**Kick-off memo: analytical balance**

Our laboratory customers weigh samples for assay and standards work. They need a bench balance that reads to 0.1 mg, because that is what their written methods call for. We expect to build 3,000 a year.

**Use**
- Sample and vessel together weigh up to 450 g. Vessels have bases up to 70 mm across and stand up to 170 mm tall.
- Air movement in the room must not disturb the reading. Users load from the left, from the right or from above, so each of the three openings must be at least 130 mm wide. Opening one takes no more than 4 N.
- The user must be able to readjust the span on site without handling weights.
- People lean on pans. A push of 20 N anywhere on the pan must do no damage.

**Place**
- The balance gets a bench space 270 mm wide, 600 mm deep and 400 mm high. It must stay inside that space with its doors open too.
- One person carries it between benches: 8 kg at most.
- Benches slope by up to 10 mm per metre. The user must be able to level the balance and see that it is level.
- Room temperature is 10 to 30 °C.
- Spills happen. The parts around the vessel must lift out by hand, and every surface the user can reach must stand wiping with water or 70% ethanol.

**Connections**
- Power comes from the 24 V DC adapter that customers already have, rated 500 mA, with a 5.5 × 2.1 mm barrel plug.
- Results go to a printer or computer over RS-232, by a nine-pin D-sub.

Processes, materials and suppliers are open. Please come back with a layout, the reasoning behind the weighing principle, and a plain statement of what is proven by calculation and what still needs testing.

# The design

**One part in several million**

450 g in steps of 0.1 mg is 4.5 million steps. A strain-gauge beam gives about 10 mV at full load from a 5 V supply, so one step is 2 nV, lost in amplifier noise. I therefore balance the load with a coil in a magnet and measure the current.

The coil is 510 turns of 0.1 mm wire at a mean diameter of 23.9 mm, or 38 m of wire. In an estimated gap field of 0.27 T it gives 38 × 0.27 = 10.3 N/A. Put directly under the pan, it would need 4.4 / 10.3 = 0.43 A for 450 g. In 85 ohms that is 16 W, more than the adapter's 12 W and all of it heat beside the magnet. So a lever goes between them, with a short arm of 3 mm and a long arm of 31 mm, a ratio of 10.3.

I set full scale at 510 g, or 5.0 N, to leave room above the 450 g. With a brass counterweight under it, the lever balances at about 205 g on the pan. The coil then holds only 305 g: 3.0 / 10.3 / 10.3 = 28 mA, or 0.07 W. One step is 9 nA, which is 0.36 µV across a 39 ohm foil resistor. A 24-bit converter can work with that.

Knife edges would wear and collect dust, so every joint that moves while weighing is a strip that bends. Two beryllium copper strips, 0.1 mm thick with 3 mm free, carry the lever. A phosphor bronze strip hangs the receiver from the short arm. Two parallel guides, 56 mm apart, let the receiver move only up and down. Each is a 0.1 mm bronze leaf riveted between 1 mm plates, with 4 mm left free at each end. Full load at the pan's edge, 40 mm off centre, puts 5 × 40 / 56 = 3.6 N along the guides. Any error in their parallelism then shows as a corner-load error, so the upper guide's two seats sit on flexing arms of the frame, each drawn down by a screw through a spring.

Frame, receiver and lever are all 6061-T6, so they expand together. Frame and receiver start as sawn profile, are stress-relieved and then milled; the lever is laser-cut and milled. An infrared beam through a 1 mm hole in the lever's tail finds the null. Stops allow the tail 0.3 mm each way.

Temperature is the hard part. Samarium-cobalt loses about 0.03% per kelvin, which on 305 g is some 90 mg. Neodymium would lose three to four times that. I take samarium-cobalt and bond a thermistor in the pot's floor under it. A sheet cover over the cell comes within 0.5 mm of a wall cast into the base, and together they hold back the electronics' warm air. The main board sits behind that wall.

**Hands near the pan**

The pan rests on a 6 mm stem that slides in two PTFE-lined bushes in the receiver. A spring holds the stem up: 0.7 mm wire, 8.5 working turns, pressed from 31.5 to 18 mm, about 7 N. Full load, pan and stem come to 5.6 N, so it stays seated while weighing. Under a harder push the stem sinks 1.2 mm and lands on a boss of the base, which takes the rest. Two pins in the frame catch the receiver after 0.15 mm when the pan is knocked or the balance is carried.

The stem passes the deck through a collar, and nothing touches. The pan's hub carries a skirt that sheds drips outside the collar, and a dish below overflows outward. Pan, dish and floor plate are stainless 304, and the 130 mm draft ring is turned aluminium. All of them lie in place by gravity.

**Span without handling weights**

Weights for the full 450 g would be the best reference, but as a pair at the same height each would be 37 mm across instead of 24, and the lifting gear would carry more than twice the load. I use two 100 g weights in stainless 316, one on each side of the stem. Parked, they are caged between a fork and the cell cover. A small gearmotor turns a cam by half a turn, the fork's tail rises 3 mm, and its arms fall 3 × 50 / 30 = 5 mm. The weights settle on the receiver's carrier after 2.5 mm and the fork drops clear. The price is that the span is checked at 200 g, and above that a factory linearity table has to hold.

**Glass, bench and body**

Hinged side doors would swing 186 mm out on each side, far beyond the 270 mm space, and a hinged top door would pass 400 mm. All three doors therefore slide to the rear. They are 3 mm glass. The side doors run on PTFE strips, and each door has a moulded handle, held by a nylon stud through the glass.

A heavy base steadies a balance, but a 10 mm steel slab of 220 × 360 mm weighs 6.2 kg of the 8 kg allowed. I choose a die-cast A380 tray with 3 mm walls. At 3,000 a year the die is worth having, because the tray carries the foot threads, the cell's seats, the wall and some twenty bosses in one piece. It asks for draft everywhere and for milling only where the cell sits.

The housing, the two top frame layers and the handles are moulded ABS. The housing and the frame layers have even walls and cored bosses. The posts are extruded, so the section itself gives the pane groove and, at the front, the lap over the shut door. Sheet parts are lasered, then bent or pressed where they need a shape, and the flexures, with their plates and clamps, are stamped from strip. A formed PET film seals the five keys against spills. Display, motor, bubble level, switches, bushes and fasteners are bought.

**Order of assembly**

Feet, main board and calibration drive go onto the base first. The cell is built on its own: null sensor, magnet, lever on its strips, then receiver, spring and stem, and the guides last. Jig pins hold the lever to the frame meanwhile, and shims hold the receiver, so that no flexure is clamped under strain. The cell is screwed down from below, the weights are laid in and the cover closes over them. The housing comes next, with keypad, display and posts already fitted. Floor, dish, pan, ring and panes follow, then the top frame, top door and cap. The side doors slide in from the rear, and their handles go on last.

**Check against the brief**

- 450 g: met by calculation, with full scale at 510 g and 28 mA.
- 0.1 mg: to be tested. At full load, one thousandth of a kelvin of uncorrected magnet temperature is already one step. This is the weakest point of the design. Before release I have to work out how closely the thermistor follows the magnet, also while the coil's own 0.07 W warms it.
- Air movement: to be tested. Glass closes the chamber, but the doors need play to slide and the stem passes through an open collar.
- Vessels: met. The pan is 80 mm across, and there is 191 mm between the draft ring's top and the frame.
- Openings: met, 156 mm at the sides and 148 mm above.
- Door force: to be tested. A side pane weighs 0.32 kg. Fully open it overhangs its track, the reactions add up to about 10 N, and the drag is about 2 N. I expect 2 to 3 N at the top door. The open side door also droops about 4 mm at its rear edge, because of the 1.2 mm of headroom that the cut glass needs.
- Span adjustment: met in function at 200 g; linearity above that to be tested.
- 20 N push: the stem and base take it at the centre. At the rim it is to be tested: one spoke of the pan alone would see 20 × 19.5 / 0.94 = 416 MPa, too much for 304, so the pan relies on its rings to share the load. That is too little to rely on, so the pan has to be 2.5 mm thick instead of 1.5: one spoke alone then sees 20 × 19.5 / 2.6 = 150 MPa, and 304 yields at about 205. This adds some 20 g, for which the counterweight must grow, and leaves the stem's spring 5.8 N to hold up with its 7 N. In the cell, a push at the front or rear rim puts 20 × 40 / 56 = 14 N along the guides, only 7 MPa in a leaf's two 10 × 0.1 mm legs. At the left or right rim it bends the leaves in their own plane, and that sum is still to be done before release.
- Bench space: met. 240 mm wide over the handles, 493 mm deep with doors open, and 349 mm high over the top handle, or just under 360 mm with the feet run out on full thread.
- Mass: estimated at 5.4 kg and rated at 7 kg at most; to be weighed.
- Levelling: met. The slope needs 2.2 mm over the 221 mm between front and rear feet. The front feet retract 5 mm and the rear feet extend 3.5 mm on full thread. A bubble level sits at the front.
- 10 to 30 °C: to be tested, together with the 0.1 mg.
- Cleaning: pan, dish and ring lift out by hand, met. The floor plate, 188 × 193 mm, has to be stood on edge to pass a side door. ABS stands water and 70% ethanol but not strong solvents. Glass, stainless and PET stand both; the paint on base and posts is to be tested. The bubble level is acrylic, which alcohol can craze: to be tested. It has to give way to a glass one in a metal case, which costs a little more.
- Supply: estimated under 3 W of the 12 W; to be tested. The barrel jack and the D-sub are at the rear. The RS-232 output is to be tested with the main board's circuit.
- 3,000 a year: the processes suit that number; not costed.

**Open points**

The model that follows doesn't yet show these:
- Stiffer pan and matching counterweight: release waits for both.
- Level that stands alcohol: a bought part, to be settled before the housing's mould is cut, but no reason to hold the rest.

design.py (build123d, millimetres) builds the pieces and their assembly, and ends with product, the parts list, where each made piece names the folder of its shop programs. Part 1 of 3:

FILE: design.py
"""Analytical balance, 510 g x 0.1 mg: force-restoration cell, built-in calibration weights, glass draft shield."""
import functools
from math import asin, cos, degrees, radians, sin, tan

from build123d import *


# Enclosure
WALL, SEAM = 3, 35
HALF_NOSE, HALF_WAIST, HALF_TAIL = 107, 112, 110
FRONT_Y, BACK_Y, BACK_BOW = -178, 189, 7
NOSE_R, SLOPE = 27, 21
NOSE_Y, BOTTOM = FRONT_Y + NOSE_R, 6
CHEEK_STEP, CHEEK_INSET = 1, 2.5
SHOULDER, SADDLE, PLINTH, DECK, TRACK, SILL = 77, 89, 96, 94, 86, 88
CONSOLE_BACK, PLINTH_HALF, PLINTH_Y = -58, 105.5, (-54, 175)
SILL_Y = (-9, 99)
LIP = 2  # the base's lip inside the housing
ARCHES = [(54, (-126, -51), 17), (60, (99, 168), 24)]  # inner x, span in y, top
FEET = [(s * x, y, top) for x, y, top in ((76, -88, 17), (85, 133, 24)) for s in (-1, 1)]
WHEEL_D, WHEEL_H = 36, 9
PAD_H, STUD_Z, STUD_L, FOOT_THREAD = 3, 9.5, 30, 12
CASE_SCREWS, CASE_Z = [(s * x, y) for x, y in ((92, -141), (78, 80)) for s in (-1, 1)], 50
LEVEL_Y, LEVEL_Z, LEVEL_D, LEVEL_H, WELL_D = -159, 48, 12, 6, 13.5
JACK_X, SERIAL_X, LOCK_X = -45, 25, 85  # rear ports
PORTS = [(JACK_X, 11, 12), (SERIAL_X, 33, 14), (LOCK_X, 7.1, 3)]  # x, width, height: 5.5 x 2.1 barrel jack, DE-9 socket, 3 x 7 lock slot
EARTH_AT, EARTH_Z, EARTH_D, EARTH_WIRE = CASE_SCREWS[3], CASE_Z + 8.5, 3.2, 0.3  # a spring on this case screw's tip earths the floor plate

# Console: u across, v up the slope from the nose, w out of the face
CONSOLE = Plane((0, NOSE_Y - NOSE_R * sin(radians(SLOPE)), SEAM + NOSE_R * cos(radians(SLOPE))), (1, 0, 0), (0, -sin(radians(SLOPE)), cos(radians(SLOPE))))
FILM, WINDOW_T, EMBOSS = 0.254, 0.5, 0.7  # 10 mil overlay film
KEYPAD_V, KEYPAD_HALF = (5, 103), (100, 105)
SCREEN_V, SCREEN = 63, (142, 42)
KEY_V, KEY_TRAVEL = 26, 0.25
KEYS = [(-70.5, 14, 14, 6.9), (-42.5, 20, 12, 2), (-14, 20, 12, 2), (14.5, 20, 12, 2), (52, 37, 12, 2)]  # u, width, height, corner
SWITCHES = [(n, u + step) for n, (u, width, _, _) in enumerate(KEYS, 1) for step in ((0, -12, 12) if width > 30 else (0,))]  # key, u; three under the tare key
KEY_GAP, KEY_RIM, KEY_SPAN = 0.1, 1.5, 22  # play under the film; the opening that it spans at each key
PCB, SWITCH_H, SWITCH_SPAN = 1.6, 9.5, 9
KEYBOARD_W, KEYBOARD_V, KEYBOARD_HALF = EMBOSS - FILM - KEY_GAP - SWITCH_H - PCB, (15, 33), 80
KEYBOARD_SCREWS = [(u, 23) for u in (-58, 29, 75)]
DISPLAY_W, DISPLAY_SCREWS = -12.5, [(u, SCREEN_V + v) for u in (-88, 88) for v in (-27, 27)]  # the 176 x 54 holes of a 240 x 64 module
CONSOLE_BOSSES = [(u, v, w) for places, w in ((KEYBOARD_SCREWS, KEYBOARD_W + PCB), (DISPLAY_SCREWS, DISPLAY_W)) for u, v in places]
CONSOLE_DRAFT, PILOT_D, PILOT_DEPTH = SLOPE + 1, 2.4, 7  # recesses that draw straight up, pilot holes for 2.9 screws

# Draft shield
GLASS, POST_TOP, FRAME_TOP, CAP_TOP, FRAME_WALL = 3, 314, 324, 336, 2
POST_X, POST_R, REAR_POST_X = (82, 98), 8, 94
FRONT_POST_Y, REAR_POST_Y = (-46, -31), (143, 158)
PANE_Y, PANE_HALF = (-42.5, 154.5), 86.5
POST_PORTS, WASHER_T = [(92, -38), (87.5, 148)], 0.5
DOOR_X, DOOR_Y, DOOR_TOP = 96.5, (-31, 155), 317
PANE_PLAY, HEADROOM, SIDE_PLAY = 0.8, 1.2, 0.6  # room for the cut glass: above the panes, above the side doors, on each side of the top door
GLIDE_W, GLIDE_L, GLIDE_T = 3.5, 186, 0.5  # PTFE strips in the side doors' tracks
DOOR_Z, TRACK_ROOF = TRACK + GLIDE_T, DOOR_TOP + HEADROOM + GLIDE_T
TRACK_X = (DOOR_X - 2, DOOR_X + 1.8)
LID_HALF, LID_Y = 86.5, (-42, 156)
FRAME_HALF, FRAME_Y, OPENING_Y = 101.5, (-56, 158), (-37, 139)
CAP_SCREWS = [(s * 90.5, y) for s in (-1, 1) for y in (-5, 120)]  # from inside the chamber
HANDLE_Y, HANDLE_Z, HANDLE_FOOT = -21.5, 205, (28, 15)
HANDLE_ROWS = [(2, 19, 12.5, 0), (7, 14.5, 10.5, 0), (12.5, 17.5, 7.2, 1), (18, 23, 4.8, 3), (23, 27, 2.4, 6)]  # height, width, thickness, lean
NUT_FLATS = 10
PAN_Y, PAN_D, PAN_Z, PAN_T = 46, 80, 105.5, 1.5
FLOOR_T, RING_D, RING_H, RING_WALL, DISH_D, DISH_T = 1, 130, 28, 2.5, 96, 0.6
COLLAR_D, COLLAR_BORE, COLLAR_TOP = 16, 12, 102.5  # it stands 3.5 above the spill dish's rim
HUB_D, HUB_H, SKIRT_D, SKIRT_BORE, SKIRT_H, SKIRT_T = 9, 10, 25, 22, 3.5, 1  # the pan's socket, and its drip skirt round the collar

# Weighing cell
LEAF_T, PLATE_T, GUIDE_Z, GUIDE_X, FLEX = 0.1, 1, (20, 76), 12, 4
CELL_HALF, COLUMN_Y, BEAM_Z, RECEIVER_Y, RECEIVER_HALF = 40, (-58, -46), (28, 36), (38, 54), 18
GUIDE_Y = (COLUMN_Y[1] - 6, RECEIVER_Y[0] + 6)
GUIDE_RIVETS = [(x, y) for x in (-GUIDE_X, GUIDE_X) for y in (COLUMN_Y[1] + FLEX + 4, RECEIVER_Y[0] - FLEX - 4)]
CELL_SCREWS = [(x, y) for x in (-31, 31) for y in (-36, 6)]
# Corner load: each leg of the upper guide sits on an arm that flexes at a neck. The seats are milled CORNER_RANGE high, and a screw draws each arm
# down through a spring, 0.017 a turn at the seat. Turned alike, the two screws trim fore and aft; turned against each other, left and right.
NECK_X, NECK_T, ARM_T, ARM_GAP, CORNER_RANGE = 4.5, 2, 7, 5, 0.05
CORNER_SCREWS, CORNER_Z, CORNER_L, CORNER_D, CORNER_WIRE, CORNER_BORE = [(x, GUIDE_Y[0]) for x in (-35, 35)], 71, 9, 5.7, 1, 6.5
# Two pins of the frame stand free in holes of the receiver, and catch it after PIN_GAP: up, down and sideways
STOP_PINS, PIN_D, PIN_L, PIN_GAP, PIN_DEPTH = [(x, 47) for x in (-13, 13)], 4, 28, 0.15, 6
PIVOT_Y, PIVOT_X, PIVOT_TOP, PIVOT_SCREW_Z, COUPLING_Y, COUPLING_Z = 27, 11, 59, 56, 30, 30  # short arm 3, long arm 31
LEVER_Z, LEVER_T, TAIL_HALF, STOP_Y, STOP_GAP, LEDGE_Y, LEDGE_Z = 62, 6, 3.5, -41.5, 0.3, -38.5, 52.5
LEVER_MID, LEVER_TOP = LEVER_Z + LEVER_T / 2, LEVER_Z + LEVER_T
# While the flexures are clamped, jig pins through these holes hold the lever to the frame, and shims round the stop pins hold the receiver
JIG_HOLES, JIG_D, JIG_DEPTH = [(x, PIVOT_Y - 6) for x in (-5.5, 5.5)], 3, 6
POT_Y, POT_D, POT_BORE, POT_H, POT_FLOOR, POT_SPIGOT, POT_SLOT = -4, 36, 26.4, 33, 6, (10, 2), (16, 10)  # spigot and lever's slot: across, deep
MAGNET_D, MAGNET_H, POLE_D, POLE_H, RECESS, BOND = 18, 12, 20, 5, 0.5, 0.06  # recesses in pot and pole plate centre the magnet
MAGNET_Z, POT_TOP = BEAM_Z[1] + POT_FLOOR - RECESS, BEAM_Z[1] + POT_H
POT_LID_T, POT_LID_SCREWS = 1.5, [(s * (POT_D + POT_BORE) / 4, 0) for s in (-1, 1)]
PROBE_D, PROBE_L, PROBE_Z = 2, 13, 3  # the thermistor lies in the pot's floor, under the magnet
FORMER_D, FORMER_BORE, FORMER_H, COIL_D, COIL_H = 22.6, 21, 10, 25.2, 6
COIL_Z = LEVER_Z - FORMER_H + 0.5
TRIM_Y, TRIM_BAR, TRIM_H = -26, (10, 6), 18  # the counterweight hangs under the lever, and brings its centre of mass to the pivot's height
BLOCK_HALF, BLOCK_T, BLOCK_Z, BLOCK_SCREWS = 12, 8, (50, 69.5), [(x, 57) for x in (-8.5, 8.5)]  # the null is set in the play of these screws, which then clamp it
SLIT_Y, CAN_D, LEAD_X = LEDGE_Y + BLOCK_T / 2, 4.7, BLOCK_HALF + 2.5  # TO-18 cans
LED_LEADS, DIODE_LEADS = (-1.27, 1.27), (-1.27, 0, 1.27)
SENSOR_HALF, SENSOR_Y, SENSOR_SCREWS = 33, (SLIT_Y - 10.5, SLIT_Y + 4.5), [(x, SLIT_Y) for x in (-3.5, 3.5)]
STEM_D, STEM_PLAY, STEM_END, OVERLOAD, CLIP_T = 6, 0.05, 16, 1.2, 0.7
BUSH_D, BUSH_FLANGE, WINDOW_HALF, WINDOW_Z, WINDOW_R, SEAT_T = 8, 1, 9, (49, 71), 3, 1.6  # the stem slides in two bushes; its spring stands in a window between them
SPRING_Z, SPRING_L, SPRING_D, SPRING_WIRE = WINDOW_Z[0] + SEAT_T, 18, 8.4, 0.7
CLIP_Z = (GUIDE_Z[0] - BUSH_FLANGE - CLIP_T, SPRING_Z + SPRING_L)
COVER_T, COVER_HALF, COVER_Y, COVER_TOP, COVER_FOOT, COVER_GAP = 1.5, 56, (-62.5, 67), 85, 15, 0.5
COVER_SCREWS = [(x, y) for x in (-65, 65) for y in (-36, 45)]
FENCE_T, FENCE_TOP, WEIR_TOP, CABLE_X = 2, BEAM_Z[0] - COVER_GAP, 38, -49  # the base's wall round the cell, its higher rear side, and the cable's notch in that

# Calibration unit
WEIGHT_X, WEIGHT_D, WEIGHT_H, WEIGHT_LIFT, SPIGOT_D, SEAT_D, NEST_D = 38, 24, 26, 2.5, 6, 9, 4
CARRIER_Z, CARRIER_T, CARRIER_SCREWS = 48.5, 2, [(x, 59) for x in (-10, 10)]
SHEET, FORK_TOP, FORK_PIN, FORK_HALF, FORK_TAIL = 1.5, 44, (96, 36), 19.5, 134
CAM_Y, CAM_D, CAM_THROW, CAM_X = 126, 16, 1.5, -19
CAM_Z, WEIGHT_Z = FORK_TOP + CAM_D / 2 + CAM_THROW, FORK_TOP - SHEET
BRACKET_HALF, BRACKET_Y, BRACKET_SCREWS = 21.5, (78, 114), [(0, 84), (0, 108)]

# Main board
BOARD_HALF, BOARD_Y, BOARD_Z, BOARD_R = 68, (118, 189), SEAM - PCB, 4
BOARD_SCREWS = [(x, y) for x in (-50, 50) for y in (136, 166)]
SERIAL_LOCKS = [(SERIAL_X + x, BOARD_Y[1] - 8) for x in (-12.5, 12.5)]  # the DE-9 socket's board locks
TIES = [(CABLE_X, -10), (CABLE_X, 30), (80, -25), (80, 40), (47, 88)]

STOCK = 0.5  # left on seats that are milled
LOW, HIGH = (Align.CENTER, Align.CENTER, Align.MIN), (Align.CENTER, Align.CENTER, Align.MAX)
SIDES = (-1, 1)
UP, DOWN, REAR, FORE, RIGHT, LEFT = (0, 0, 1), (0, 0, -1), (0, 1, 0), (0, -1, 0), (1, 0, 0), (-1, 0, 0)
PITCH, TAP_ROOM = {2: 0.4, 3: 0.5, 4: 0.7, 6: 1}, 1.5  # ISO coarse threads; drilled depth beyond the thread


def drawn(face, z0, z1, slant=1):
    """The face at z0, drawn up or down to z1; it narrows on the way by slant degrees of draft."""
    solid = Solid.extrude(face.faces()[0].translate((0, 0, z0)), (0, 0, z1 - z0))
    walls = [f for f in solid.faces() if abs(f.normal_at().Z) < 0.5]
    return solid.draft(walls, Plane((0, 0, z0), z_dir=(0, 0, z1 - z0)), slant) if slant else solid


def outline(corners):
    """A face from corners (u, v) or (u, v, radius)."""
    clockwise = sum(a[0] * b[1] - a[1] * b[0] for a, b in zip(corners, corners[1:] + corners[:1])) < 0
    face = Face(Wire.make_polygon([c[:2] for c in corners[::-1 if clockwise else 1]]))
    for u, v, r in (c for c in corners if len(c) == 3):
        face = face.fillet_2d(r, [face.vertices().sort_by_distance((u, v, 0))[0]])
    return face


def both_sides(corners):
    """The corners of the right half, and their mirror images."""
    return corners + [(-c[0], *c[1:]) for c in reversed(corners)]


def panel(x, y, r=0):
    return outline([(u, v, r) if r else (u, v) for u, v in ((x[0], y[0]), (x[1], y[0]), (x[1], y[1]), (x[0], y[1]))])


def block(x, y, z, slant=1, r=0):
    return drawn(panel(x, y, r), *z, slant)


def boss(x, y, d, z0, z1, slant=1):
    """A round boss or core pin, d across at z0, that narrows toward z1."""
    way = Plane((x, y, z0), z_dir=(0, 0, z1 - z0))
    return Solid.make_cone(d / 2, d / 2 - abs(z1 - z0) * tan(radians(slant)), abs(z1 - z0), way) if slant else Solid.make_cylinder(d / 2, abs(z1 - z0), way)


def bore(at, along, d, depth):
    return Solid.make_cylinder(d / 2, depth, Plane(at, z_dir=along))


def tapped(holes):
    """Tapped holes (mouth, way in, thread, depth) with the drilled room beyond their thread."""
    return [solid for at, way, d, depth in holes for solid in (bore(at, way, d, depth), bore(at, way, d - PITCH[d], depth + TAP_ROOM))]


def across(face, half):
    """A side profile (y, z), drawn out along x to both sides."""
    return Solid.extrude(Plane.YZ.offset(-half) * face.faces()[0], (2 * half, 0, 0))


def turned(profile):
    with BuildPart() as piece:
        with BuildSketch(Plane.XZ):
            add(outline(profile))
        revolve(axis=Axis.Z)
    return piece.part


def bowed(half, y0, y1, bow, r, inset=0):
    """A rounded rectangle whose rear edge bulges."""
    x, y0, y1 = half - inset, y0 + inset, y1 - inset
    with BuildSketch() as sketch:
        with BuildLine():
            Polyline((-x, y1), (-x, y0), (x, y0), (x, y1))
            ThreePointArc((x, y1), (0, y1 + bow), (-x, y1))
        make_face()
        fillet(sketch.vertices(), max(r - inset, 1))
    return sketch.sketch


def plan(inset, back=None):
    """The enclosure at its seam, barrel-sided; with back, only the console."""
    nose, waist, tail = (HALF_NOSE - inset, FRONT_Y - 5), (HALF_WAIST - inset, 0), (HALF_TAIL - inset, BACK_Y - inset)
    with BuildSketch() as sketch:
        with BuildLine():
            for s in SIDES:
                ThreePointArc(*[(s * x, y) for x, y in (nose, waist, tail)])
            Line(nose, (-nose[0], nose[1]))
            ThreePointArc(tail, (0, tail[1] + BACK_BOW), (-tail[0], tail[1]))
        make_face()
        if back:
            add(panel((-120, 120), (back, BACK_Y + 20)), mode=Mode.SUBTRACT)
        fillet(sketch.vertices().sort_by(Axis.Y)[-2:], (17 if back else 8) - inset)
    return sketch.sketch


def on_console(v, w):
    return tuple(CONSOLE.from_local_coords((0, v, w)))[1:]


def softened(solid, r):
    """Rounds the edges between the solid's upright walls and its profile."""
    walls = [f for f in solid.faces() if f.geom_type != GeomType.PLANE and abs(f.normal_at().Z) < 0.06 and abs(f.normal_at().Z) > 0.005 and f.bounding_box().max.Y > NOSE_Y]
    edges = [e for f in walls for e in f.edges()]
    return solid.fillet(r, [e for e in edges if sum(e.is_same(o) for o in edges) == 1 and abs(e.center().Z - SEAM) > 0.01])


@functools.cache
def housing_form(t):
    """The housing as a solid, t inside its outer skin: skirt with cheeks, console, and the plinth under the shield."""
    r, c, far = NOSE_R - t, t + CHEEK_INSET, BACK_Y + 20
    with BuildSketch() as cheek:
        with BuildLine():
            RadiusArc((FRONT_Y + c, SEAM), on_console(0, -c), NOSE_R - c)
            FilletPolyline(on_console(0, -c), on_console(97 - t / 2, -c), (CONSOLE_BACK + 10 - t / 2, SHOULDER - t), (far, SHOULDER - t), radius=12)
            Polyline((far, SHOULDER - t), (far, SEAM), (FRONT_Y + c, SEAM))
        make_face()
    with BuildSketch() as wedge:
        with BuildLine():
            RadiusArc((FRONT_Y + t, SEAM), on_console(0, -t), r)
            Polyline(on_console(0, -t), on_console(130, -t), (0, SEAM), (FRONT_Y + t, SEAM))
        make_face()
    skirt = (drawn(plan(t), SEAM, 110, 0.8) & across(cheek.sketch, 120)).solid()
    console = (drawn(plan(t + CHEEK_STEP, CONSOLE_BACK - t), SEAM, 110, 0.8) & across(wedge.sketch, 120)).solid()
    plinth = drawn(bowed(PLINTH_HALF, *PLINTH_Y, 6, 12, t), SHOULDER - 8, PLINTH - t, 8)
    if not t:
        skirt, console = softened(skirt, 3), softened(console, 2)
        plinth = plinth.fillet(1.8, plinth.edges().group_by(Axis.Z)[-1])
    with BuildPart() as form:
        add([skirt, plinth])
        if not t:
            fillet(form.edges(Select.NEW), 2.5)
        add(console)
        add(block((t - 90, 90 - t), (CONSOLE_BACK - 8, PLINTH_Y[0] + 8), (SHOULDER - 8, SADDLE - t), 5))
        deck = [(POST_X[1] + 0.3 + t, FRONT_POST_Y[0] - 0.3 - t, POST_R + 0.3 + t), (POST_X[1] + 0.3 + t, REAR_POST_Y[1] + 0.3 + t)]
        add(drawn(outline(both_sides(deck)), DECK - t, PLINTH + 1, 0), mode=Mode.SUBTRACT)
        for s in SIDES:
            add(block((s * (TRACK_X[0] - t), s * (TRACK_X[1] + 3 * t)), (DOOR_Y[0] - 0.3 - t, far), (TRACK - t, PLINTH + 1), -0.6), mode=Mode.SUBTRACT)
    return form.part


@functools.cache
def base_form(t):
    """The base as a solid, t inside its outer skin, with the four arches that give room to the feet."""
    chin = SEAM - BOTTOM
    with BuildPart() as form:
        for step, inset, round_off in [(t, t, 4)] if t else [(0, CHEEK_INSET, 2.5), (CHEEK_STEP, 0, 2)]:
            with BuildSketch() as side:
                with BuildLine():
                    RadiusArc((FRONT_Y + chin, BOTTOM + inset), (FRONT_Y + inset, SEAM), chin - inset)
                    FilletPolyline((FRONT_Y + chin, BOTTOM + inset), (BACK_Y - 25, BOTTOM + inset), (BACK_Y + 15, BOTTOM + inset + 16), radius=30)
                    Polyline((BACK_Y + 15, BOTTOM + inset + 16), (BACK_Y + 15, SEAM), (FRONT_Y + inset, SEAM))
                make_face()
            add(softened((drawn(plan(step), SEAM, 0, 2) & across(side.sketch, 120)).solid(), round_off))
        for x, (y0, y1), top in ARCHES:
            for s in SIDES:
                arch = block((s * (x - t - 3), s * 130), (y0 - t - 2, y1 + t + 2), (0, top + t), 14, 8 + t)
                add(arch.fillet(2 + t, arch.edges().group_by(Axis.Z)[-1]), mode=Mode.SUBTRACT)
                if t == WALL:
                    fillet(form.edges(Select.NEW), 1)
    return form.part


def keypad_face(margin=0):
    (v0, v1), (u0, u1) = KEYPAD_V, KEYPAD_HALF
    with BuildSketch() as sketch:
        add(outline(both_sides([(u0 + margin, v0 - margin, 4 + margin), (u1 + margin, v1 + margin, 12 + margin)])))
        with Locations((0, 2)):
            Circle(12 - margin, mode=Mode.SUBTRACT)
        fillet(sketch.vertices().filter_by_position(Axis.X, -14, 14).filter_by_position(Axis.Y, 0, 8), 4 + margin)
    return sketch.face()


def screen_face(margin=0):
    return panel((-SCREEN[0] / 2 - margin, SCREEN[0] / 2 + margin), (SCREEN_V - SCREEN[1] / 2 - margin, SCREEN_V + SCREEN[1] / 2 + margin), 1.5)


def key_face(u, w, h, r, margin=0):
    return panel((u - w / 2 - margin, u + w / 2 + margin), (KEY_V - h / 2 - margin, KEY_V + h / 2 + margin), r + margin)


def level_well(t=0):
    return boss(0, LEVEL_Y, WELL_D + 2 * t, LEVEL_Z - t, LEVEL_Z + 22, -6)


def lip_room(play):
    """The lips that stand on the base's two sides, and what lies between them."""
    return drawn(plan(WALL / 2 + 0.1 - play) & panel((-120, 120), (NOSE_Y - play, BACK_Y - 20 + play)), SEAM, SEAM + LIP + play, 2)


def console_openings():
    faces = [(screen_face(), FILM + WINDOW_T), *[(key_face(u, w + 2 * KEY_RIM, KEY_SPAN, 1), FILM) for u, w, _, _ in KEYS]]
    return [CONSOLE * drawn(face, -recess, -WALL - 0.5, -CONSOLE_DRAFT) for face, recess in faces]


def console_boss(u, v, w):
    """A screw boss square to the console; its upper side is filled, so that it leaves the mould straight down."""
    ends = [(panel((u - r, u + r), (v - r, v + r + fill), r - 0.5), z) for r, fill, z in ((2.9, 0, w), (3.1, -w * tan(radians(CONSOLE_DRAFT)), 0))]
    return CONSOLE * Solid.make_loft([face.outer_wire().translate((0, 0, z)) for face, z in ends], ruled=True)


def boss_cores():
    """Hidden by the keypad, these core out the roots of the console's bosses."""
    return [boss(p.X, p.Y, 3.5, p.Z + 1, p.Z + w / 3, 3) for u, v, w in CONSOLE_BOSSES for p in [CONSOLE.from_local_coords((u, v + 4.5, 0))]]


def ports():
    """Notches in the housing's rear wall."""
    return [block((x - width / 2, x + width / 2), (BACK_Y - 6, BACK_Y + 12), (SEAM - 1, SEAM + height)) for x, width, height in PORTS]


def port_sills():
    """The base's rim dips under the two sockets."""
    return [block((x - width / 2, x + width / 2), (BACK_Y - 6, BACK_Y + 12), (SEAM + 1, SEAM - 1), 5) for x, width, _ in PORTS[:2]]


def case_core(x, y):
    """The hollow of a case screw's boss; the earth spring's opens through the deck."""
    roof = DECK if (x, y) == EARTH_AT else DECK - WALL if y > 0 else CASE_Z + 14
    return boss(x, y, 4.8, CASE_Z, roof, 0.6)


def make_housing(drilled=True):
    with BuildPart() as room:
        add(housing_form(WALL))
        add([lip_room(0.3), *console_openings()])
        add(level_well(2), mode=Mode.SUBTRACT)
        add([boss(x, y, 9.5, CASE_Z, PLINTH, -0.6) for x, y in CASE_SCREWS], mode=Mode.SUBTRACT)
        add([console_boss(*place) for place in CONSOLE_BOSSES], mode=Mode.SUBTRACT)
    with BuildPart() as housing:
        add(housing_form(0))
        add(room.part, mode=Mode.SUBTRACT)
        for s in SIDES:  # the track's outer lip dips along the doorway
            dip = outline([(SILL_Y[0], SILL, 3), (SILL_Y[1], SILL, 3), (SILL_Y[1] + 7, PLINTH + 2), (SILL_Y[0] - 7, PLINTH + 2)])
            add(across(dip, 6).moved(Location((s * (DOOR_X + 6), 0, 0))), mode=Mode.SUBTRACT)
        add(boss(0, PAN_Y, COLLAR_D, DECK, COLLAR_TOP, 0.6))
        add(boss(0, PAN_Y, COLLAR_BORE, DECK - WALL - 1, COLLAR_TOP + 1, -0.6), mode=Mode.SUBTRACT)
        add([boss(s * x, y, 3.4, DECK - WALL - 1, DECK + 1, 0) for x, y in POST_PORTS for s in SIDES], mode=Mode.SUBTRACT)
        add([level_well(), *boss_cores()], mode=Mode.SUBTRACT)
        add([CONSOLE * drawn(keypad_face(0.3), -FILM, 0.5, -CONSOLE_DRAFT), CONSOLE * drawn(screen_face(4.3), -FILM - WINDOW_T, 0, -CONSOLE_DRAFT)], mode=Mode.SUBTRACT)
        add(ports(), mode=Mode.SUBTRACT)
        if drilled:
            add([CONSOLE * boss(u, v, PILOT_D, w, w + PILOT_DEPTH, 0) for u, v, w in CONSOLE_BOSSES], mode=Mode.SUBTRACT)
        for x, y in CASE_SCREWS:  # M4 heat-set inserts
            add([boss(x, y, 5, CASE_Z, CASE_Z + 7, 0), case_core(x, y)], mode=Mode.SUBTRACT)
    return housing.part


TOWERS = [(CASE_SCREWS, CASE_Z, 9, 3.5, 4.5), (CELL_SCREWS, BEAM_Z[0], 9, 3.5, 4.5),  # places, top, hollow, roof, hole
          (COVER_SCREWS + BRACKET_SCREWS, BEAM_Z[0], 5, 5, 3), (BOARD_SCREWS, BOARD_Z, 5, 5, 3)]


def cell_fence():
    """With the cell's cover, this wall shuts the cell off from the air of the electronics. Its rear side is higher, and has a notch for the cable."""
    x, (y0, y1), weir, rise = COVER_SCREWS[-1][0] + FENCE_T / 2, COVER_Y, COVER_HALF - COVER_T - 2 * COVER_GAP, (WEIR_TOP, BOTTOM)
    with BuildPart() as fence:
        add(block((-x, x), COVER_Y, rise, -1.5, 2 * FENCE_T))
        add(block((FENCE_T - x, x - FENCE_T), (y0 + FENCE_T, y1 - FENCE_T), rise, 1.5, FENCE_T), mode=Mode.SUBTRACT)
        add(block((-x - 5, x + 5), (y0 - 5, y1 + 5), (FENCE_TOP, WEIR_TOP)) - block((-weir, weir), (y1 - 5, y1 + 5), rise, -2), mode=Mode.SUBTRACT)
        add(block((CABLE_X - 2.2, CABLE_X + 2.2), (y1 - 5, y1 + 5), (WEIR_TOP, WEIR_TOP - 4), 5), mode=Mode.SUBTRACT)
    return fence.part


def make_base(machined=True):
    with BuildPart() as room:
        add(base_form(WALL))
        add(cell_fence(), mode=Mode.SUBTRACT)
        fillet([e for e in room.edges(Select.NEW) if e.center().Z < FENCE_TOP], 1)
    with BuildPart() as base:
        add([base_form(0), *cell_fence().split(Plane.XY.offset(SEAM))])
        add([room.part, *port_sills()], mode=Mode.SUBTRACT)
        add((lip_room(0) - drawn(plan(WALL), SEAM, SEAM + LIP, -2)).solids())
        add([boss(x, y, hollow + 4.5, top, BOTTOM + 1, -2) for places, top, hollow, _, _ in TOWERS for x, y in places])
        add([boss(0, PAN_Y, 5, STEM_END - OVERLOAD, BOTTOM + 1, -2), *[boss(x, y, 12, top + 1, top + FOOT_THREAD, 2) for x, y, top in FEET]])
        roots = {BOTTOM + WALL, *[top + WALL for _, _, top in FEET]}
        fillet([e for e in base.edges().filter_by(GeomType.CIRCLE) if e.is_closed and round(e.center().Z, 2) in roots], 1)
        add([boss(x, y, hollow, top - roof, 0, -2) for places, top, hollow, roof, _ in TOWERS for x, y in places], mode=Mode.SUBTRACT)
        if machined:
            add([boss(x, y, hole, top, top - roof, 0) for places, top, _, roof, hole in TOWERS for x, y in places], mode=Mode.SUBTRACT)
            add([boss(x, y, 6, top, top + FOOT_THREAD, 0) for x, y, top in FEET], mode=Mode.SUBTRACT)
        else:
            add([boss(x, y, 13.5, BEAM_Z[0], BEAM_Z[0] + STOCK, 2) for x, y in CELL_SCREWS])
            add([boss(x, y, 4.6, top, top + FOOT_THREAD, 2) for x, y, top in FEET], mode=Mode.SUBTRACT)
    return base.part


def crown_form(t, top):
    """One layer of the top frame as a solid, t inside its skin; both layers lean in from their seam and are bevelled in front."""
    way = 1 if top > FRAME_TOP else -1
    y, z, nose = FRAME_Y[0] + t, top - way * t, (10, 7) if way > 0 else (4.5, 5)
    with BuildPart() as form:
        add(drawn(bowed(FRAME_HALF, *FRAME_Y, 4, 4, t), FRAME_TOP, z, 2))
        bevel = [(y - 3, z - way * nose[1] * (1 + 3 / nose[0])), (y + nose[0], z, 12), (y + 30, z), (y + 30, z + way), (y - 3, z + way)]
        add(across(outline(bevel), 110), mode=Mode.SUBTRACT)
        if not t:
            skin = [f for f in form.faces() if f.normal_at().Z * way > 0.3]
            edges = [e for f in skin for e in f.edges()]
            fillet([e for e in edges if sum(e.is_same(o) for o in edges) == 1], 2 if way > 0 else 1.2)
        add(drawn(panel((-POST_X[0] - t, POST_X[0] + t), (OPENING_Y[0] - t, OPENING_Y[1] + t), 10 + t), FRAME_TOP, top + way, -1), mode=Mode.SUBTRACT)
        if not t and way > 0:
            fillet(form.faces().sort_by(Axis.Z)[-1].inner_wires()[0].edges(), 2)
        for s in SIDES if way < 0 else ():  # the side doors' upper tracks
            add(block((s * (TRACK_X[0] - t), s * (TRACK_X[1] + 3 * t)), (DOOR_Y[0] - 0.3 - t, BACK_Y), (TRACK_ROOF + t, top - 1), -0.6), mode=Mode.SUBTRACT)
    return form.part


def cap_screw_holes():
    return [boss(x, y, 3.2, POST_TOP, FRAME_TOP, -0.6) for x, y in CAP_SCREWS]


def make_top_frame():
    with BuildPart() as frame:
        add(crown_form(0, POST_TOP))
        add(crown_form(FRAME_WALL, POST_TOP), mode=Mode.SUBTRACT)
        add([boss(x, y, 6.5, POST_TOP + 1, FRAME_TOP) for x, y in CAP_SCREWS])
        add(cap_screw_holes(), mode=Mode.SUBTRACT)
        for y in (PANE_Y[0] + 2.6, PANE_Y[1] - 2.6):  # lips that overlap the panes' upper edges
            add(block((0.5 - POST_X[0], POST_X[0] - 0.5), (y - 0.7, y + 0.7), (POST_TOP, POST_TOP - PANE_PLAY - 1.2)))
        add([boss(s * x, y, 3.4, POST_TOP - 1, POST_TOP + 3, 0) for x, y in POST_PORTS for s in SIDES], mode=Mode.SUBTRACT)
    return frame.part


def cap_notches():
    """The top door's way through the cap, and the slots in its rim."""
    slots = [((s * 97, s * 103), (y - 4.5, y + 4.5)) for s in SIDES for y in (-10, 115)] + [((x - 4.5, x + 4.5), (FRAME_Y[0] - 1, FRAME_Y[0] + 3)) for x in (-61, 61)]
    return [block((-LID_HALF - SIDE_PLAY, LID_HALF + SIDE_PLAY), (LID_Y[0], BACK_Y), (FRAME_TOP - 1, FRAME_TOP + GLASS + 0.5), 0.6), *[block(x, y, (FRAME_TOP - 1, FRAME_TOP + 0.8), 0) for x, y in slots]]


def make_top_cap():
    rise, way = (FRAME_TOP, CAP_TOP), LID_HALF + SIDE_PLAY
    guides = [block((s * (way + 0.05), s * (way + 1.4)), (LID_Y[0] - 1.5, BACK_Y), rise, -0.6) for s in SIDES]  # for the top door
    stops = [block((x - 0.7, x + 0.7), (FRAME_Y[0], LID_Y[0]), rise, -0.6) for x in (-45, 45)]  # the top door shuts on these
    with BuildPart() as cap:
        add(crown_form(0, CAP_TOP))
        add(crown_form(FRAME_WALL, CAP_TOP) - guides - stops - [boss(x, y, 5.8, *rise, -0.6) for x, y in CAP_SCREWS], mode=Mode.SUBTRACT)
        add(cap_notches(), mode=Mode.SUBTRACT)
        add([boss(x, y, PILOT_D, FRAME_TOP, CAP_TOP - FRAME_WALL, 0.5) for x, y in CAP_SCREWS], mode=Mode.SUBTRACT)
    return cap.part


def post_section(rear):
    (x0, x1), (y0, y1), pane = POST_X, REAR_POST_Y if rear else FRONT_POST_Y, PANE_Y[rear]
    groove = [(x0, pane + 1.8, 0.4), (PANE_HALF + 0.5, pane + 1.8, 0.4), (PANE_HALF + 0.5, pane - 1.8, 0.4), (x0, pane - 1.8, 0.4)]
    if rear:
        return [(x0, y0, 4), (REAR_POST_X, y0, 1), (REAR_POST_X, y1, 2), (x0, y1, 0.4), *groove]
    lap = [(TRACK_X[0] - 0.2, y1, 0.4), (TRACK_X[0] - 0.2, y1 + 3, 0.4), (TRACK_X[0] - 2, y1 + 3, 0.4), (TRACK_X[0] - 2, y1, 0.4)]  # overlaps the shut door
    return [(x0, y0, 0.4), (x1, y0, POST_R), (x1, y1, 0.4), *lap, (x0, y1, 3), *groove]


def post_taps(rear):
    return [((*POST_PORTS[rear], z), way, 3, 12) for z, way in ((0, UP), (POST_TOP - DECK, DOWN))]


def make_post(rear):
    with BuildPart() as post:
        add(drawn(outline(post_section(rear)), 0, POST_TOP - DECK, 0))
        add(tapped(post_taps(rear)), mode=Mode.SUBTRACT)
    return post.part


PANES = {"pane": (2 * PANE_HALF, POST_TOP - DECK - PANE_PLAY, None),  # width, height, the handle's hole
         "side": (DOOR_Y[1] - DOOR_Y[0], DOOR_TOP - DOOR_Z, (HANDLE_Y - DOOR_Y[0], HANDLE_Z - DOOR_Z)),
         "top": (2 * LID_HALF, LID_Y[1] - LID_Y[0], (LID_HALF, HANDLE_Y - LID_Y[0]))}
HANDLE_HOLE, HANDLE_TAP = 6.3, ((0, 0, 0), UP, 6, 8)


def make_glass(kind):
    width, height, hole = PANES[kind]
    with BuildPart() as glass:
        with BuildSketch():
            add(panel((0, width), (0, height), 1))
            if hole:
                with Locations(hole):
                    Circle(HANDLE_HOLE / 2, mode=Mode.SUBTRACT)
        extrude(amount=GLASS)
    return glass.part


def make_handle(threaded=True):
    with BuildPart() as handle:
        for z, width, thick, lean in HANDLE_ROWS:
            with BuildSketch(Plane((0, lean, z))):
                Ellipse(width / 2, thick / 2)
        loft()
        with Locations((0, 0, HANDLE_ROWS[-1][0] + 38.5)):  # the dip between the two ears
            Cylinder(40, 40, rotation=(83, 0, 0), mode=Mode.SUBTRACT)
        add(Plane.XZ * block((-12.8, 12.8), (0, 22.2), (-20, 20), 0, 1.8), mode=Mode.INTERSECT)  # blunts the ears
        with Locations((0, -7.2, 21)):  # thumb dish
            Sphere(9.5, mode=Mode.SUBTRACT)
        for z, share in ((0, 1), (2.5, 0.97), (4.3, 0.82), (5.3, 0.45)):  # the oval foot
            with BuildSketch(Plane.XY.offset(z)):
                Ellipse(share * HANDLE_FOOT[0] / 2, share * HANDLE_FOOT[1] / 2)
        loft()
        add(tapped([HANDLE_TAP]) if threaded else boss(0, 0, 4.8, 0, HANDLE_TAP[3] + TAP_ROOM), mode=Mode.SUBTRACT)
        add([boss(s * 8, 0, 2.5, 0, 2.5, 0) for s in SIDES], mode=Mode.SUBTRACT)
    return handle.part


def keypad_skin(t):
    """What lies under the film (t = 0) or under its top face (t = FILM), with the five embossed keys."""
    with BuildPart() as skin:
        add(block((-115, 115), (KEYPAD_V[0] - 10, KEYPAD_V[1] + 10), (-5, t), 0))
        for key in KEYS:
            loft([key_face(*key, 0.4 * t - k * EMBOSS).moved(Location((0, 0, t + k * EMBOSS))) for k in (0, 1)], ruled=True)
    return skin.part


def make_keypad():
    with BuildPart() as keypad:
        add(keypad_skin(FILM))
        add(keypad_skin(0), mode=Mode.SUBTRACT)
        add(drawn(keypad_face(), -1, 2, 0), mode=Mode.INTERSECT)
        add(drawn(screen_face(), -1, 2, 0), mode=Mode.SUBTRACT)
    return keypad.part


def flat(face, thickness, holes=(), d=3.4):
    with BuildPart() as piece:
        with BuildSketch():
            add(face)
            if holes:
                with Locations(*holes):
                    Circle(d / 2, mode=Mode.SUBTRACT)
        extrude(amount=thickness)
    return piece.part


def make_window():
    return flat(screen_face(4), WINDOW_T)


def make_glide():
    return flat(panel((-GLIDE_W / 2, GLIDE_W / 2), (-GLIDE_L, 0)), GLIDE_T)


def make_floor_plate():
    x0, x1 = POST_X[0] - 0.5, TRACK_X[0] - 0.5
    y0, y1, y2, y3 = PANE_Y[0] + 2, FRONT_POST_Y[1] + 3.5, REAR_POST_Y[0] - 0.5, PANE_Y[1] - 2
    return flat(outline(both_sides([(x0, y0, 1), (x0, y1, 2), (x1, y1, 1), (x1, y2, 1), (x0, y2, 2), (x0, y3, 1)])), FLOOR_T, [(0, PAN_Y)], COLLAR_D + 1)


def make_pan():
    with BuildPart() as pan:
        with BuildSketch() as web:
            for radius in (PAN_D / 2, 31):
                Circle(radius)
                Circle(radius - 2.5, mode=Mode.SUBTRACT)
            Circle(20.5)
            with PolarLocations(29, 6, 30):
                Rectangle(19, 2.5)
            fillet([v for w in web.face().inner_wires() for v in w.vertices() if abs(v.Y) > 0.01], 1)
        extrude(amount=PAN_T)
    return pan.part


# The hub is a plain sliding fit on the stem; the pan lies on the stem's flat tip
HUB = [(STEM_D / 2 + 0.4, 0), (HUB_D / 2 - 0.3, 0), (HUB_D / 2, 0.3), (HUB_D / 2, HUB_H - SKIRT_T), (SKIRT_BORE / 2, HUB_H - SKIRT_T), (SKIRT_BORE / 2, HUB_H - SKIRT_H),
       (SKIRT_D / 2, HUB_H - SKIRT_H), (SKIRT_D / 2, HUB_H), (STEM_D / 2, HUB_H), (STEM_D / 2, 0.4)]
RING = [(RING_D / 2 - RING_WALL, 0), (RING_D / 2, 0), (RING_D / 2, RING_H - 0.5), (RING_D / 2 - 0.5, RING_H), (RING_D / 2 - RING_WALL + 0.5, RING_H), (RING_D / 2 - RING_WALL, RING_H - 0.5)]
DISH = [(0, 4.5), (10, 4.5), (19, 0), (DISH_D / 2 - 6, 0), (DISH_D / 2 + 1, 4)]  # its middle rises above its rim, so that it overflows outward
STEM_GROOVES = [(CLIP_Z[0], CLIP_Z[0] + CLIP_T + 0.1), (CLIP_Z[1] - 0.1, CLIP_Z[1] + CLIP_T)]  # 4 across, for DIN 6799 4
SPIGOT_R, SEAT_R = POT_SPIGOT[0] / 2 - 0.015, (MAGNET_D + BOND) / 2
POT = [(2, -POT_SPIGOT[1]), (SPIGOT_R - 0.3, -POT_SPIGOT[1]), (SPIGOT_R, 0.3 - POT_SPIGOT[1]), (SPIGOT_R, 0), (POT_D / 2 - 0.5, 0), (POT_D / 2, 0.5), (POT_D / 2, POT_H - 0.3), (POT_D / 2 - 0.3, POT_H),
       (POT_BORE / 2, POT_H), (POT_BORE / 2, POT_FLOOR), (SEAT_R, POT_FLOOR), (SEAT_R, POT_FLOOR - RECESS), (2, POT_FLOOR - RECESS)]
POLE = [(0, RECESS), (SEAT_R, RECESS), (SEAT_R, 0), (POLE_D / 2, 0), (POLE_D / 2, POLE_H), (0, POLE_H)]
MAGNET = [(0, 0), (MAGNET_D / 2 - 0.2, 0), (MAGNET_D / 2, 0.2), (MAGNET_D / 2, MAGNET_H - 0.2), (MAGNET_D / 2 - 0.2, MAGNET_H), (0, MAGNET_H)]
FORMER = [(FORMER_BORE / 2, 0), (FORMER_D / 2, 0), (FORMER_D / 2, COIL_H + 0.5), (FORMER_D / 2 + 0.5, COIL_H + 0.5), (FORMER_D / 2 + 0.5, FORMER_H),
          (1.5, FORMER_H), (1.5, FORMER_H - 3), (FORMER_BORE / 2, FORMER_H - 3)]
# A 100 g weight: parked, it is held between its two cones, in the fork and in the cover; lowered, it stands on its shoulder, on the carrier
BODY_Z, CAGE_Z = CARRIER_Z + CARRIER_T + WEIGHT_LIFT - WEIGHT_Z, COVER_TOP - COVER_T - 0.2 - WEIGHT_Z
WEIGHT = [(0, 0), (NEST_D / 2 - SHEET, 0), (SPIGOT_D / 2, SHEET + (SPIGOT_D - NEST_D) / 2), (SPIGOT_D / 2, BODY_Z - 1.3), (SEAT_D / 2 - 0.2, BODY_Z),
          (WEIGHT_D / 2 - 0.5, BODY_Z), (WEIGHT_D / 2, BODY_Z + 0.5), (WEIGHT_D / 2, BODY_Z + WEIGHT_H - 0.5), (WEIGHT_D / 2 - 0.5, BODY_Z + WEIGHT_H), (SEAT_D / 2 + 1, BODY_Z + WEIGHT_H),
          (SEAT_D / 2 + 1, CAGE_Z - 1), (SPIGOT_D / 2, CAGE_Z + (SEAT_D - SPIGOT_D) / 2), (SPIGOT_D / 2, 46), (SPIGOT_D / 2 - 0.5, 46.5), (0, 46.5)]


def tube(d, inner, length):
    return turned([(inner / 2, 0), (d / 2, 0), (d / 2, length), (inner / 2, length)])


def make_spring(d, wire, length):
    return tube(d, d - 2 * wire, length)


def make_coil():
    return tube(COIL_D, FORMER_D + BOND, COIL_H)


POT_TAPS, PROBE_HOLE = [((x, y, POT_H), DOWN, 2, 5.5) for x, y in POT_LID_SCREWS], ((-POT_D / 2, 0, PROBE_Z), RIGHT, PROBE_D + 0.1, PROBE_L)


def make_pot():
    with BuildPart() as pot:
        add(turned(POT))
        with Locations((0, 0, POT_H)):
            Box(POT_SLOT[0], POT_D, POT_SLOT[1], align=HIGH, mode=Mode.SUBTRACT)
        add([*tapped(POT_TAPS), bore(*PROBE_HOLE)], mode=Mode.SUBTRACT)
    return pot.part


def make_pot_lid():
    r = POT_D / 2
    return flat(panel((-r - 2, r + 2), (-r, r), r - 1), POT_LID_T, POT_LID_SCREWS, 2.4)


def make_stem():
    with BuildPart() as stem:
        add(boss(0, 0, STEM_D - STEM_PLAY, STEM_END, PAN_Z, 0))
        chamfer(stem.edges().filter_by(GeomType.CIRCLE), 0.5)
        add([turned([(2, z0), (4, z0), (4, z1), (2, z1)]) for z0, z1 in STEM_GROOVES], mode=Mode.SUBTRACT)
    return stem.part


def dished(points):
    """Sheet of the dish's thickness, pressed to a profile (r, z)."""
    with BuildPart() as sheet:
        with BuildSketch(Plane.XZ):
            with BuildLine():
                FilletPolyline(*[(r, z + DISH_T / 2) for r, z in points], radius=3)
            trace(line_width=DISH_T)
        revolve(axis=Axis.Z)
    return sheet.part


def make_dish():
    with BuildPart() as dish:
        add(dished(DISH))
        Cylinder(DISH_D / 2, 20, mode=Mode.INTERSECT)
        Cylinder(COLLAR_D / 2 + 0.5, 20, mode=Mode.SUBTRACT)
    return dish.part


def frame_section(stock=0):
    """Side view of the cell's frame: guide column, ledge for stop and sensor, beam and pivot column. Stock lies on the milled seats."""
    (y0, y1), (z0, z1), stop = COLUMN_Y, BEAM_Z, LEVER_Z - STOP_GAP
    return [(y0, GUIDE_Z[0] - stock), (y1, GUIDE_Z[0] - stock), (y1, z0, 2), (PIVOT_Y - 5, z0, 1), (PIVOT_Y - 5, z1, 2), (PIVOT_Y, z1 + 5, 2), (PIVOT_Y, PIVOT_TOP, 0.4),
            (PIVOT_Y - 12, PIVOT_TOP, 1), (PIVOT_Y - 12, z1, 1), (y1, z1, 3), (y1, LEDGE_Z, 2), (LEDGE_Y, LEDGE_Z, 0.5),
            (LEDGE_Y, stop + stock), (y1, stop + stock), (y1, GUIDE_Z[1] + stock), (y0, GUIDE_Z[1] + stock)]


def guide_holes(y):
    return [((s * GUIDE_X, y, z), way, 3, 8) for z, way in zip(GUIDE_Z, (UP, DOWN)) for s in SIDES]


FRAME_TAPS = [*[((x, y, BEAM_Z[0]), UP, 4, 8) for x, y in CELL_SCREWS], *[((s * PIVOT_X, PIVOT_Y, PIVOT_SCREW_Z), FORE, 3, 12) for s in SIDES]]
STOP_TAP, COUPLING_TAP = ((0, STOP_Y, LEVER_Z - STOP_GAP), DOWN, 3, 8), ((0, COUPLING_Y + LEAF_T, COUPLING_Z), REAR, 3, 9)
CARRIER_TAPS = [((x, y, CARRIER_Z), DOWN, 3, 6) for x, y in CARRIER_SCREWS]
LEVER_TAPS = [((0, COUPLING_Y, LEVER_MID), FORE, 3, 9), *[((s * PIVOT_X, PIVOT_Y, LEVER_MID), FORE, 3, 12) for s in SIDES]]
ARM_Z, CORNER_DEPTH, POT_SEAT = GUIDE_Z[1] - ARM_T, 23, POT_SPIGOT[1] + 1
ARM_SLOT = [(CELL_HALF + ARM_GAP, ARM_Z - ARM_GAP / 2), (NECK_X, ARM_Z - ARM_GAP / 2), (NECK_X, GUIDE_Z[1] - NECK_T - ARM_GAP / 2)]  # its middle line (x, z)


def reamed(x, y, d, top, depth):
    """A blind reamed hole, with the drilled room under it."""
    return [boss(x, y, d, top, top - depth, 0), boss(x, y, d - 0.2, top, top - depth - 1, 0)]

def make_cell_frame():
    with BuildPart() as frame:
        add(across(outline(frame_section()), CELL_HALF))
        add(tapped([STOP_TAP, *FRAME_TAPS, *guide_holes(GUIDE_Y[0]), *[((x, y, GUIDE_Z[1]), DOWN, 3, CORNER_DEPTH) for x, y in CORNER_SCREWS]]), mode=Mode.SUBTRACT)
        add([boss(x, y, d, z, GUIDE_Z[1], 0) for x, y in CORNER_SCREWS for d, z in ((CORNER_BORE, CORNER_Z), (3.4, ARM_Z))], mode=Mode.SUBTRACT)
        with BuildSketch(Plane.XZ.offset(-COLUMN_Y[1])):
            for start, end in zip(ARM_SLOT, ARM_SLOT[1:]):
                SlotCenterPoint((Vector(start) + Vector(end)) / 2, end, ARM_GAP)
            mirror(about=Plane.YZ)
        extrude(amount=COLUMN_Y[1] - COLUMN_Y[0], mode=Mode.SUBTRACT)
        add([boss(0, POT_Y, 4.5, *BEAM_Z, 0), *reamed(0, POT_Y, POT_SPIGOT[0], BEAM_Z[1], POT_SEAT), boss(0, POT_Y, POT_SPIGOT[0] + 1, BEAM_Z[1], BEAM_Z[1] - 1, 45)], mode=Mode.SUBTRACT)
        add([solid for x, y in JIG_HOLES for solid in reamed(x, y, JIG_D, PIVOT_TOP, JIG_DEPTH)], mode=Mode.SUBTRACT)
        add([bore((x, PIVOT_Y, z), FORE, PIN_D, 12) for x, z in STOP_PINS], mode=Mode.SUBTRACT)
        add([bore((x, COLUMN_Y[0], z), REAR, 3.4, LEDGE_Y - COLUMN_Y[0]) for x, z in BLOCK_SCREWS], mode=Mode.SUBTRACT)
    return frame.part


def receiver_section(stock=0):
    (y0, y1), lug, shelf = RECEIVER_Y, COUPLING_Y + LEAF_T, CARRIER_SCREWS[0][1] + 5
    return [(y0, GUIDE_Z[0] - stock), (y1, GUIDE_Z[0] - stock), (y1, CARRIER_Z - 6, 2), (shelf, CARRIER_Z - 6, 1), (shelf, CARRIER_Z, 0.5), (y1, CARRIER_Z, 0.4),
            (y1, GUIDE_Z[1] + stock), (y0, GUIDE_Z[1] + stock), (y0, COUPLING_Z + 4, 2), (lug, COUPLING_Z + 4, 0.4), (lug, COUPLING_Z - 4, 0.4), (y0, COUPLING_Z - 4, 2)]


def make_receiver():
    with BuildPart() as receiver:
        add(across(outline(receiver_section()), RECEIVER_HALF))
        add(tapped([COUPLING_TAP, *CARRIER_TAPS, *guide_holes(GUIDE_Y[1])]), mode=Mode.SUBTRACT)
        add(boss(0, PAN_Y, BUSH_D, *GUIDE_Z, 0), mode=Mode.SUBTRACT)
        with BuildSketch(Plane.XZ.offset(-RECEIVER_Y[1])):  # the window is also the way in for the coupling's upper screw
            add(panel((-WINDOW_HALF, WINDOW_HALF), WINDOW_Z, WINDOW_R))
        extrude(amount=RECEIVER_Y[1] - RECEIVER_Y[0], mode=Mode.SUBTRACT)
        add([bore((x, RECEIVER_Y[0], z), REAR, PIN_D + 2 * PIN_GAP, PIN_DEPTH) for x, z in STOP_PINS], mode=Mode.SUBTRACT)
    return receiver.part


# The stop screw catches the lever after 0.2 sideways and fore and aft; the pivot strips spring back from 0.25
LEVER_HOLES, SLIT_D, SINK_D = [(TRIM_Y, 3.2), (STOP_Y, 3.4)], 1, 6.72


def lever_outline(stock=0):
    return both_sides([(TAIL_HALF, STOP_Y - 3.5, 2), (TAIL_HALF, TRIM_Y), (6, POT_Y - 6), (6, PIVOT_Y - 12, 3.5),
                       (PIVOT_X + 4, PIVOT_Y - 12, 1), (PIVOT_X + 4, PIVOT_Y + stock), (3 + stock, PIVOT_Y + stock), (3 + stock, COUPLING_Y + stock)])


def make_lever():
    with BuildPart() as lever:
        add(drawn(outline(lever_outline()), LEVER_Z, LEVER_TOP, 0))
        add(tapped(LEVER_TAPS), mode=Mode.SUBTRACT)
        add([boss(0, y, d, LEVER_Z, LEVER_TOP, 0) for y, d in LEVER_HOLES] + [boss(x, y, JIG_D, LEVER_Z, LEVER_TOP, 0) for x, y in JIG_HOLES], mode=Mode.SUBTRACT)
        with Locations((0, POT_Y, LEVER_TOP)):
            CounterSinkHole(1.6, SINK_D / 2, counter_sink_angle=90)  # ISO 10642 M3: its cone centres the coil former
        add(bore((-TAIL_HALF, SLIT_Y, LEVER_MID), RIGHT, SLIT_D, 2 * TAIL_HALF), mode=Mode.SUBTRACT)  # the null sensor's beam passes here
    return lever.part


TRIM_TAP = ((0, 0, TRIM_H), DOWN, 3, 7)


def make_counterweight():
    with BuildPart() as weight:
        Box(*TRIM_BAR, TRIM_H, align=LOW)
        add(tapped([TRIM_TAP]), mode=Mode.SUBTRACT)
    return weight.part


# The sensor block is drawn lying on its rear face
BLOCK = both_sides([(BLOCK_HALF, BLOCK_Z[0], 1), (BLOCK_HALF, BLOCK_Z[1], 1), (TAIL_HALF + 1, BLOCK_Z[1], 1), (TAIL_HALF + 1, LEVER_Z - 2, 2)])
BLOCK_TAPS, SENSOR_TAPS = [((x, z, BLOCK_T), DOWN, 3, BLOCK_T) for x, z in BLOCK_SCREWS], [((x, BLOCK_Z[0], BLOCK_T / 2), REAR, 3, 5.5) for x, _ in SENSOR_SCREWS]
CAN_BORE = ((-BLOCK_HALF, LEVER_MID, BLOCK_T / 2), RIGHT, CAN_D + 0.1, 2 * BLOCK_HALF)


def make_sensor_block():
    with BuildPart() as holder:
        add(flat(outline(BLOCK), BLOCK_T))
        add([*tapped(BLOCK_TAPS + SENSOR_TAPS), bore(*CAN_BORE)], mode=Mode.SUBTRACT)
    return holder.part


# Stamped pieces: corners, holes (x, y, d), thickness
LEAF_LEG, PLATE_Y = 5, (COLUMN_Y[1] + FLEX, RECEIVER_Y[0] - FLEX)
RIVET_HOLES = [(x, y, 2.1) for x, y in GUIDE_RIVETS]
GUIDE_LEAF = (both_sides([(GUIDE_X - LEAF_LEG, PLATE_Y[0], 1), (GUIDE_X - LEAF_LEG, GUIDE_Y[0] - 6, 1), (GUIDE_X + LEAF_LEG, GUIDE_Y[0] - 6, 1),
                          (GUIDE_X + LEAF_LEG, GUIDE_Y[1] + 6, 1), (GUIDE_X - LEAF_LEG, GUIDE_Y[1] + 6, 1), (GUIDE_X - LEAF_LEG, PLATE_Y[1], 1)]),
              [(s * GUIDE_X, y, 3.2) for s in SIDES for y in GUIDE_Y] + RIVET_HOLES, LEAF_T)
GUIDE_PLATE = both_sides([(GUIDE_X + LEAF_LEG, y, 1) for y in PLATE_Y]), RIVET_HOLES, PLATE_T  # one on each face of a leaf
LEAF_CLAMP = both_sides([(5, -6, 1), (5, 6, 1)]), [(0, 0, 3.2)], 2
STRIP_CLAMP = both_sides([(4, -3, 0.5), (4, 3, 0.5)]), [(0, 0, 3.2)], 0.8  # leaves 3 of a pivot strip free


def flexure(length, width, neck, free):
    """A strip with a screw hole at 0 and at length, necked along its free span."""
    half = [(width / 2, -3.5, 1), (width / 2, free[0] - 0.5, 0.3), (neck / 2, free[0] - 0.5, 0.8), (neck / 2, free[1] + 0.5, 0.8), (width / 2, free[1] + 0.5, 0.3), (width / 2, length + 3, 1)]
    return both_sides(half), [(0, 0, 3.2), (0, length, 3.2)], LEAF_T


PIVOT_STRIP = flexure(LEVER_MID - PIVOT_SCREW_Z, 8, 5, (PIVOT_TOP - PIVOT_SCREW_Z, LEVER_Z - PIVOT_SCREW_Z))
COUPLING_STRIP = flexure(LEVER_MID - COUPLING_Z, 6, 2, (4, LEVER_Z - COUPLING_Z))


def stamped(corners, holes, thickness):
    with BuildPart() as piece:
        with BuildSketch():
            add(outline(corners))
            for x, y, d in holes:
                with Locations((x, y)):
                    Circle(d / 2, mode=Mode.SUBTRACT)
        extrude(amount=thickness)
    return piece.part


def make_carrier():
    x, y0, y1 = WEIGHT_X, RECEIVER_Y[1] + 0.8, CARRIER_SCREWS[0][1] + 5
    with BuildPart() as carrier:
        add(flat(outline(both_sides([(x - 8, y0, 3), (x - 8, PAN_Y - 8, 5), (x + 8, PAN_Y - 8, 5), (x + 8, y1, 10)])), CARRIER_T, CARRIER_SCREWS))
        add([boss(s * x, PAN_Y, SEAT_D, 0, CARRIER_T, 0) for s in SIDES], mode=Mode.SUBTRACT)
    return carrier.part
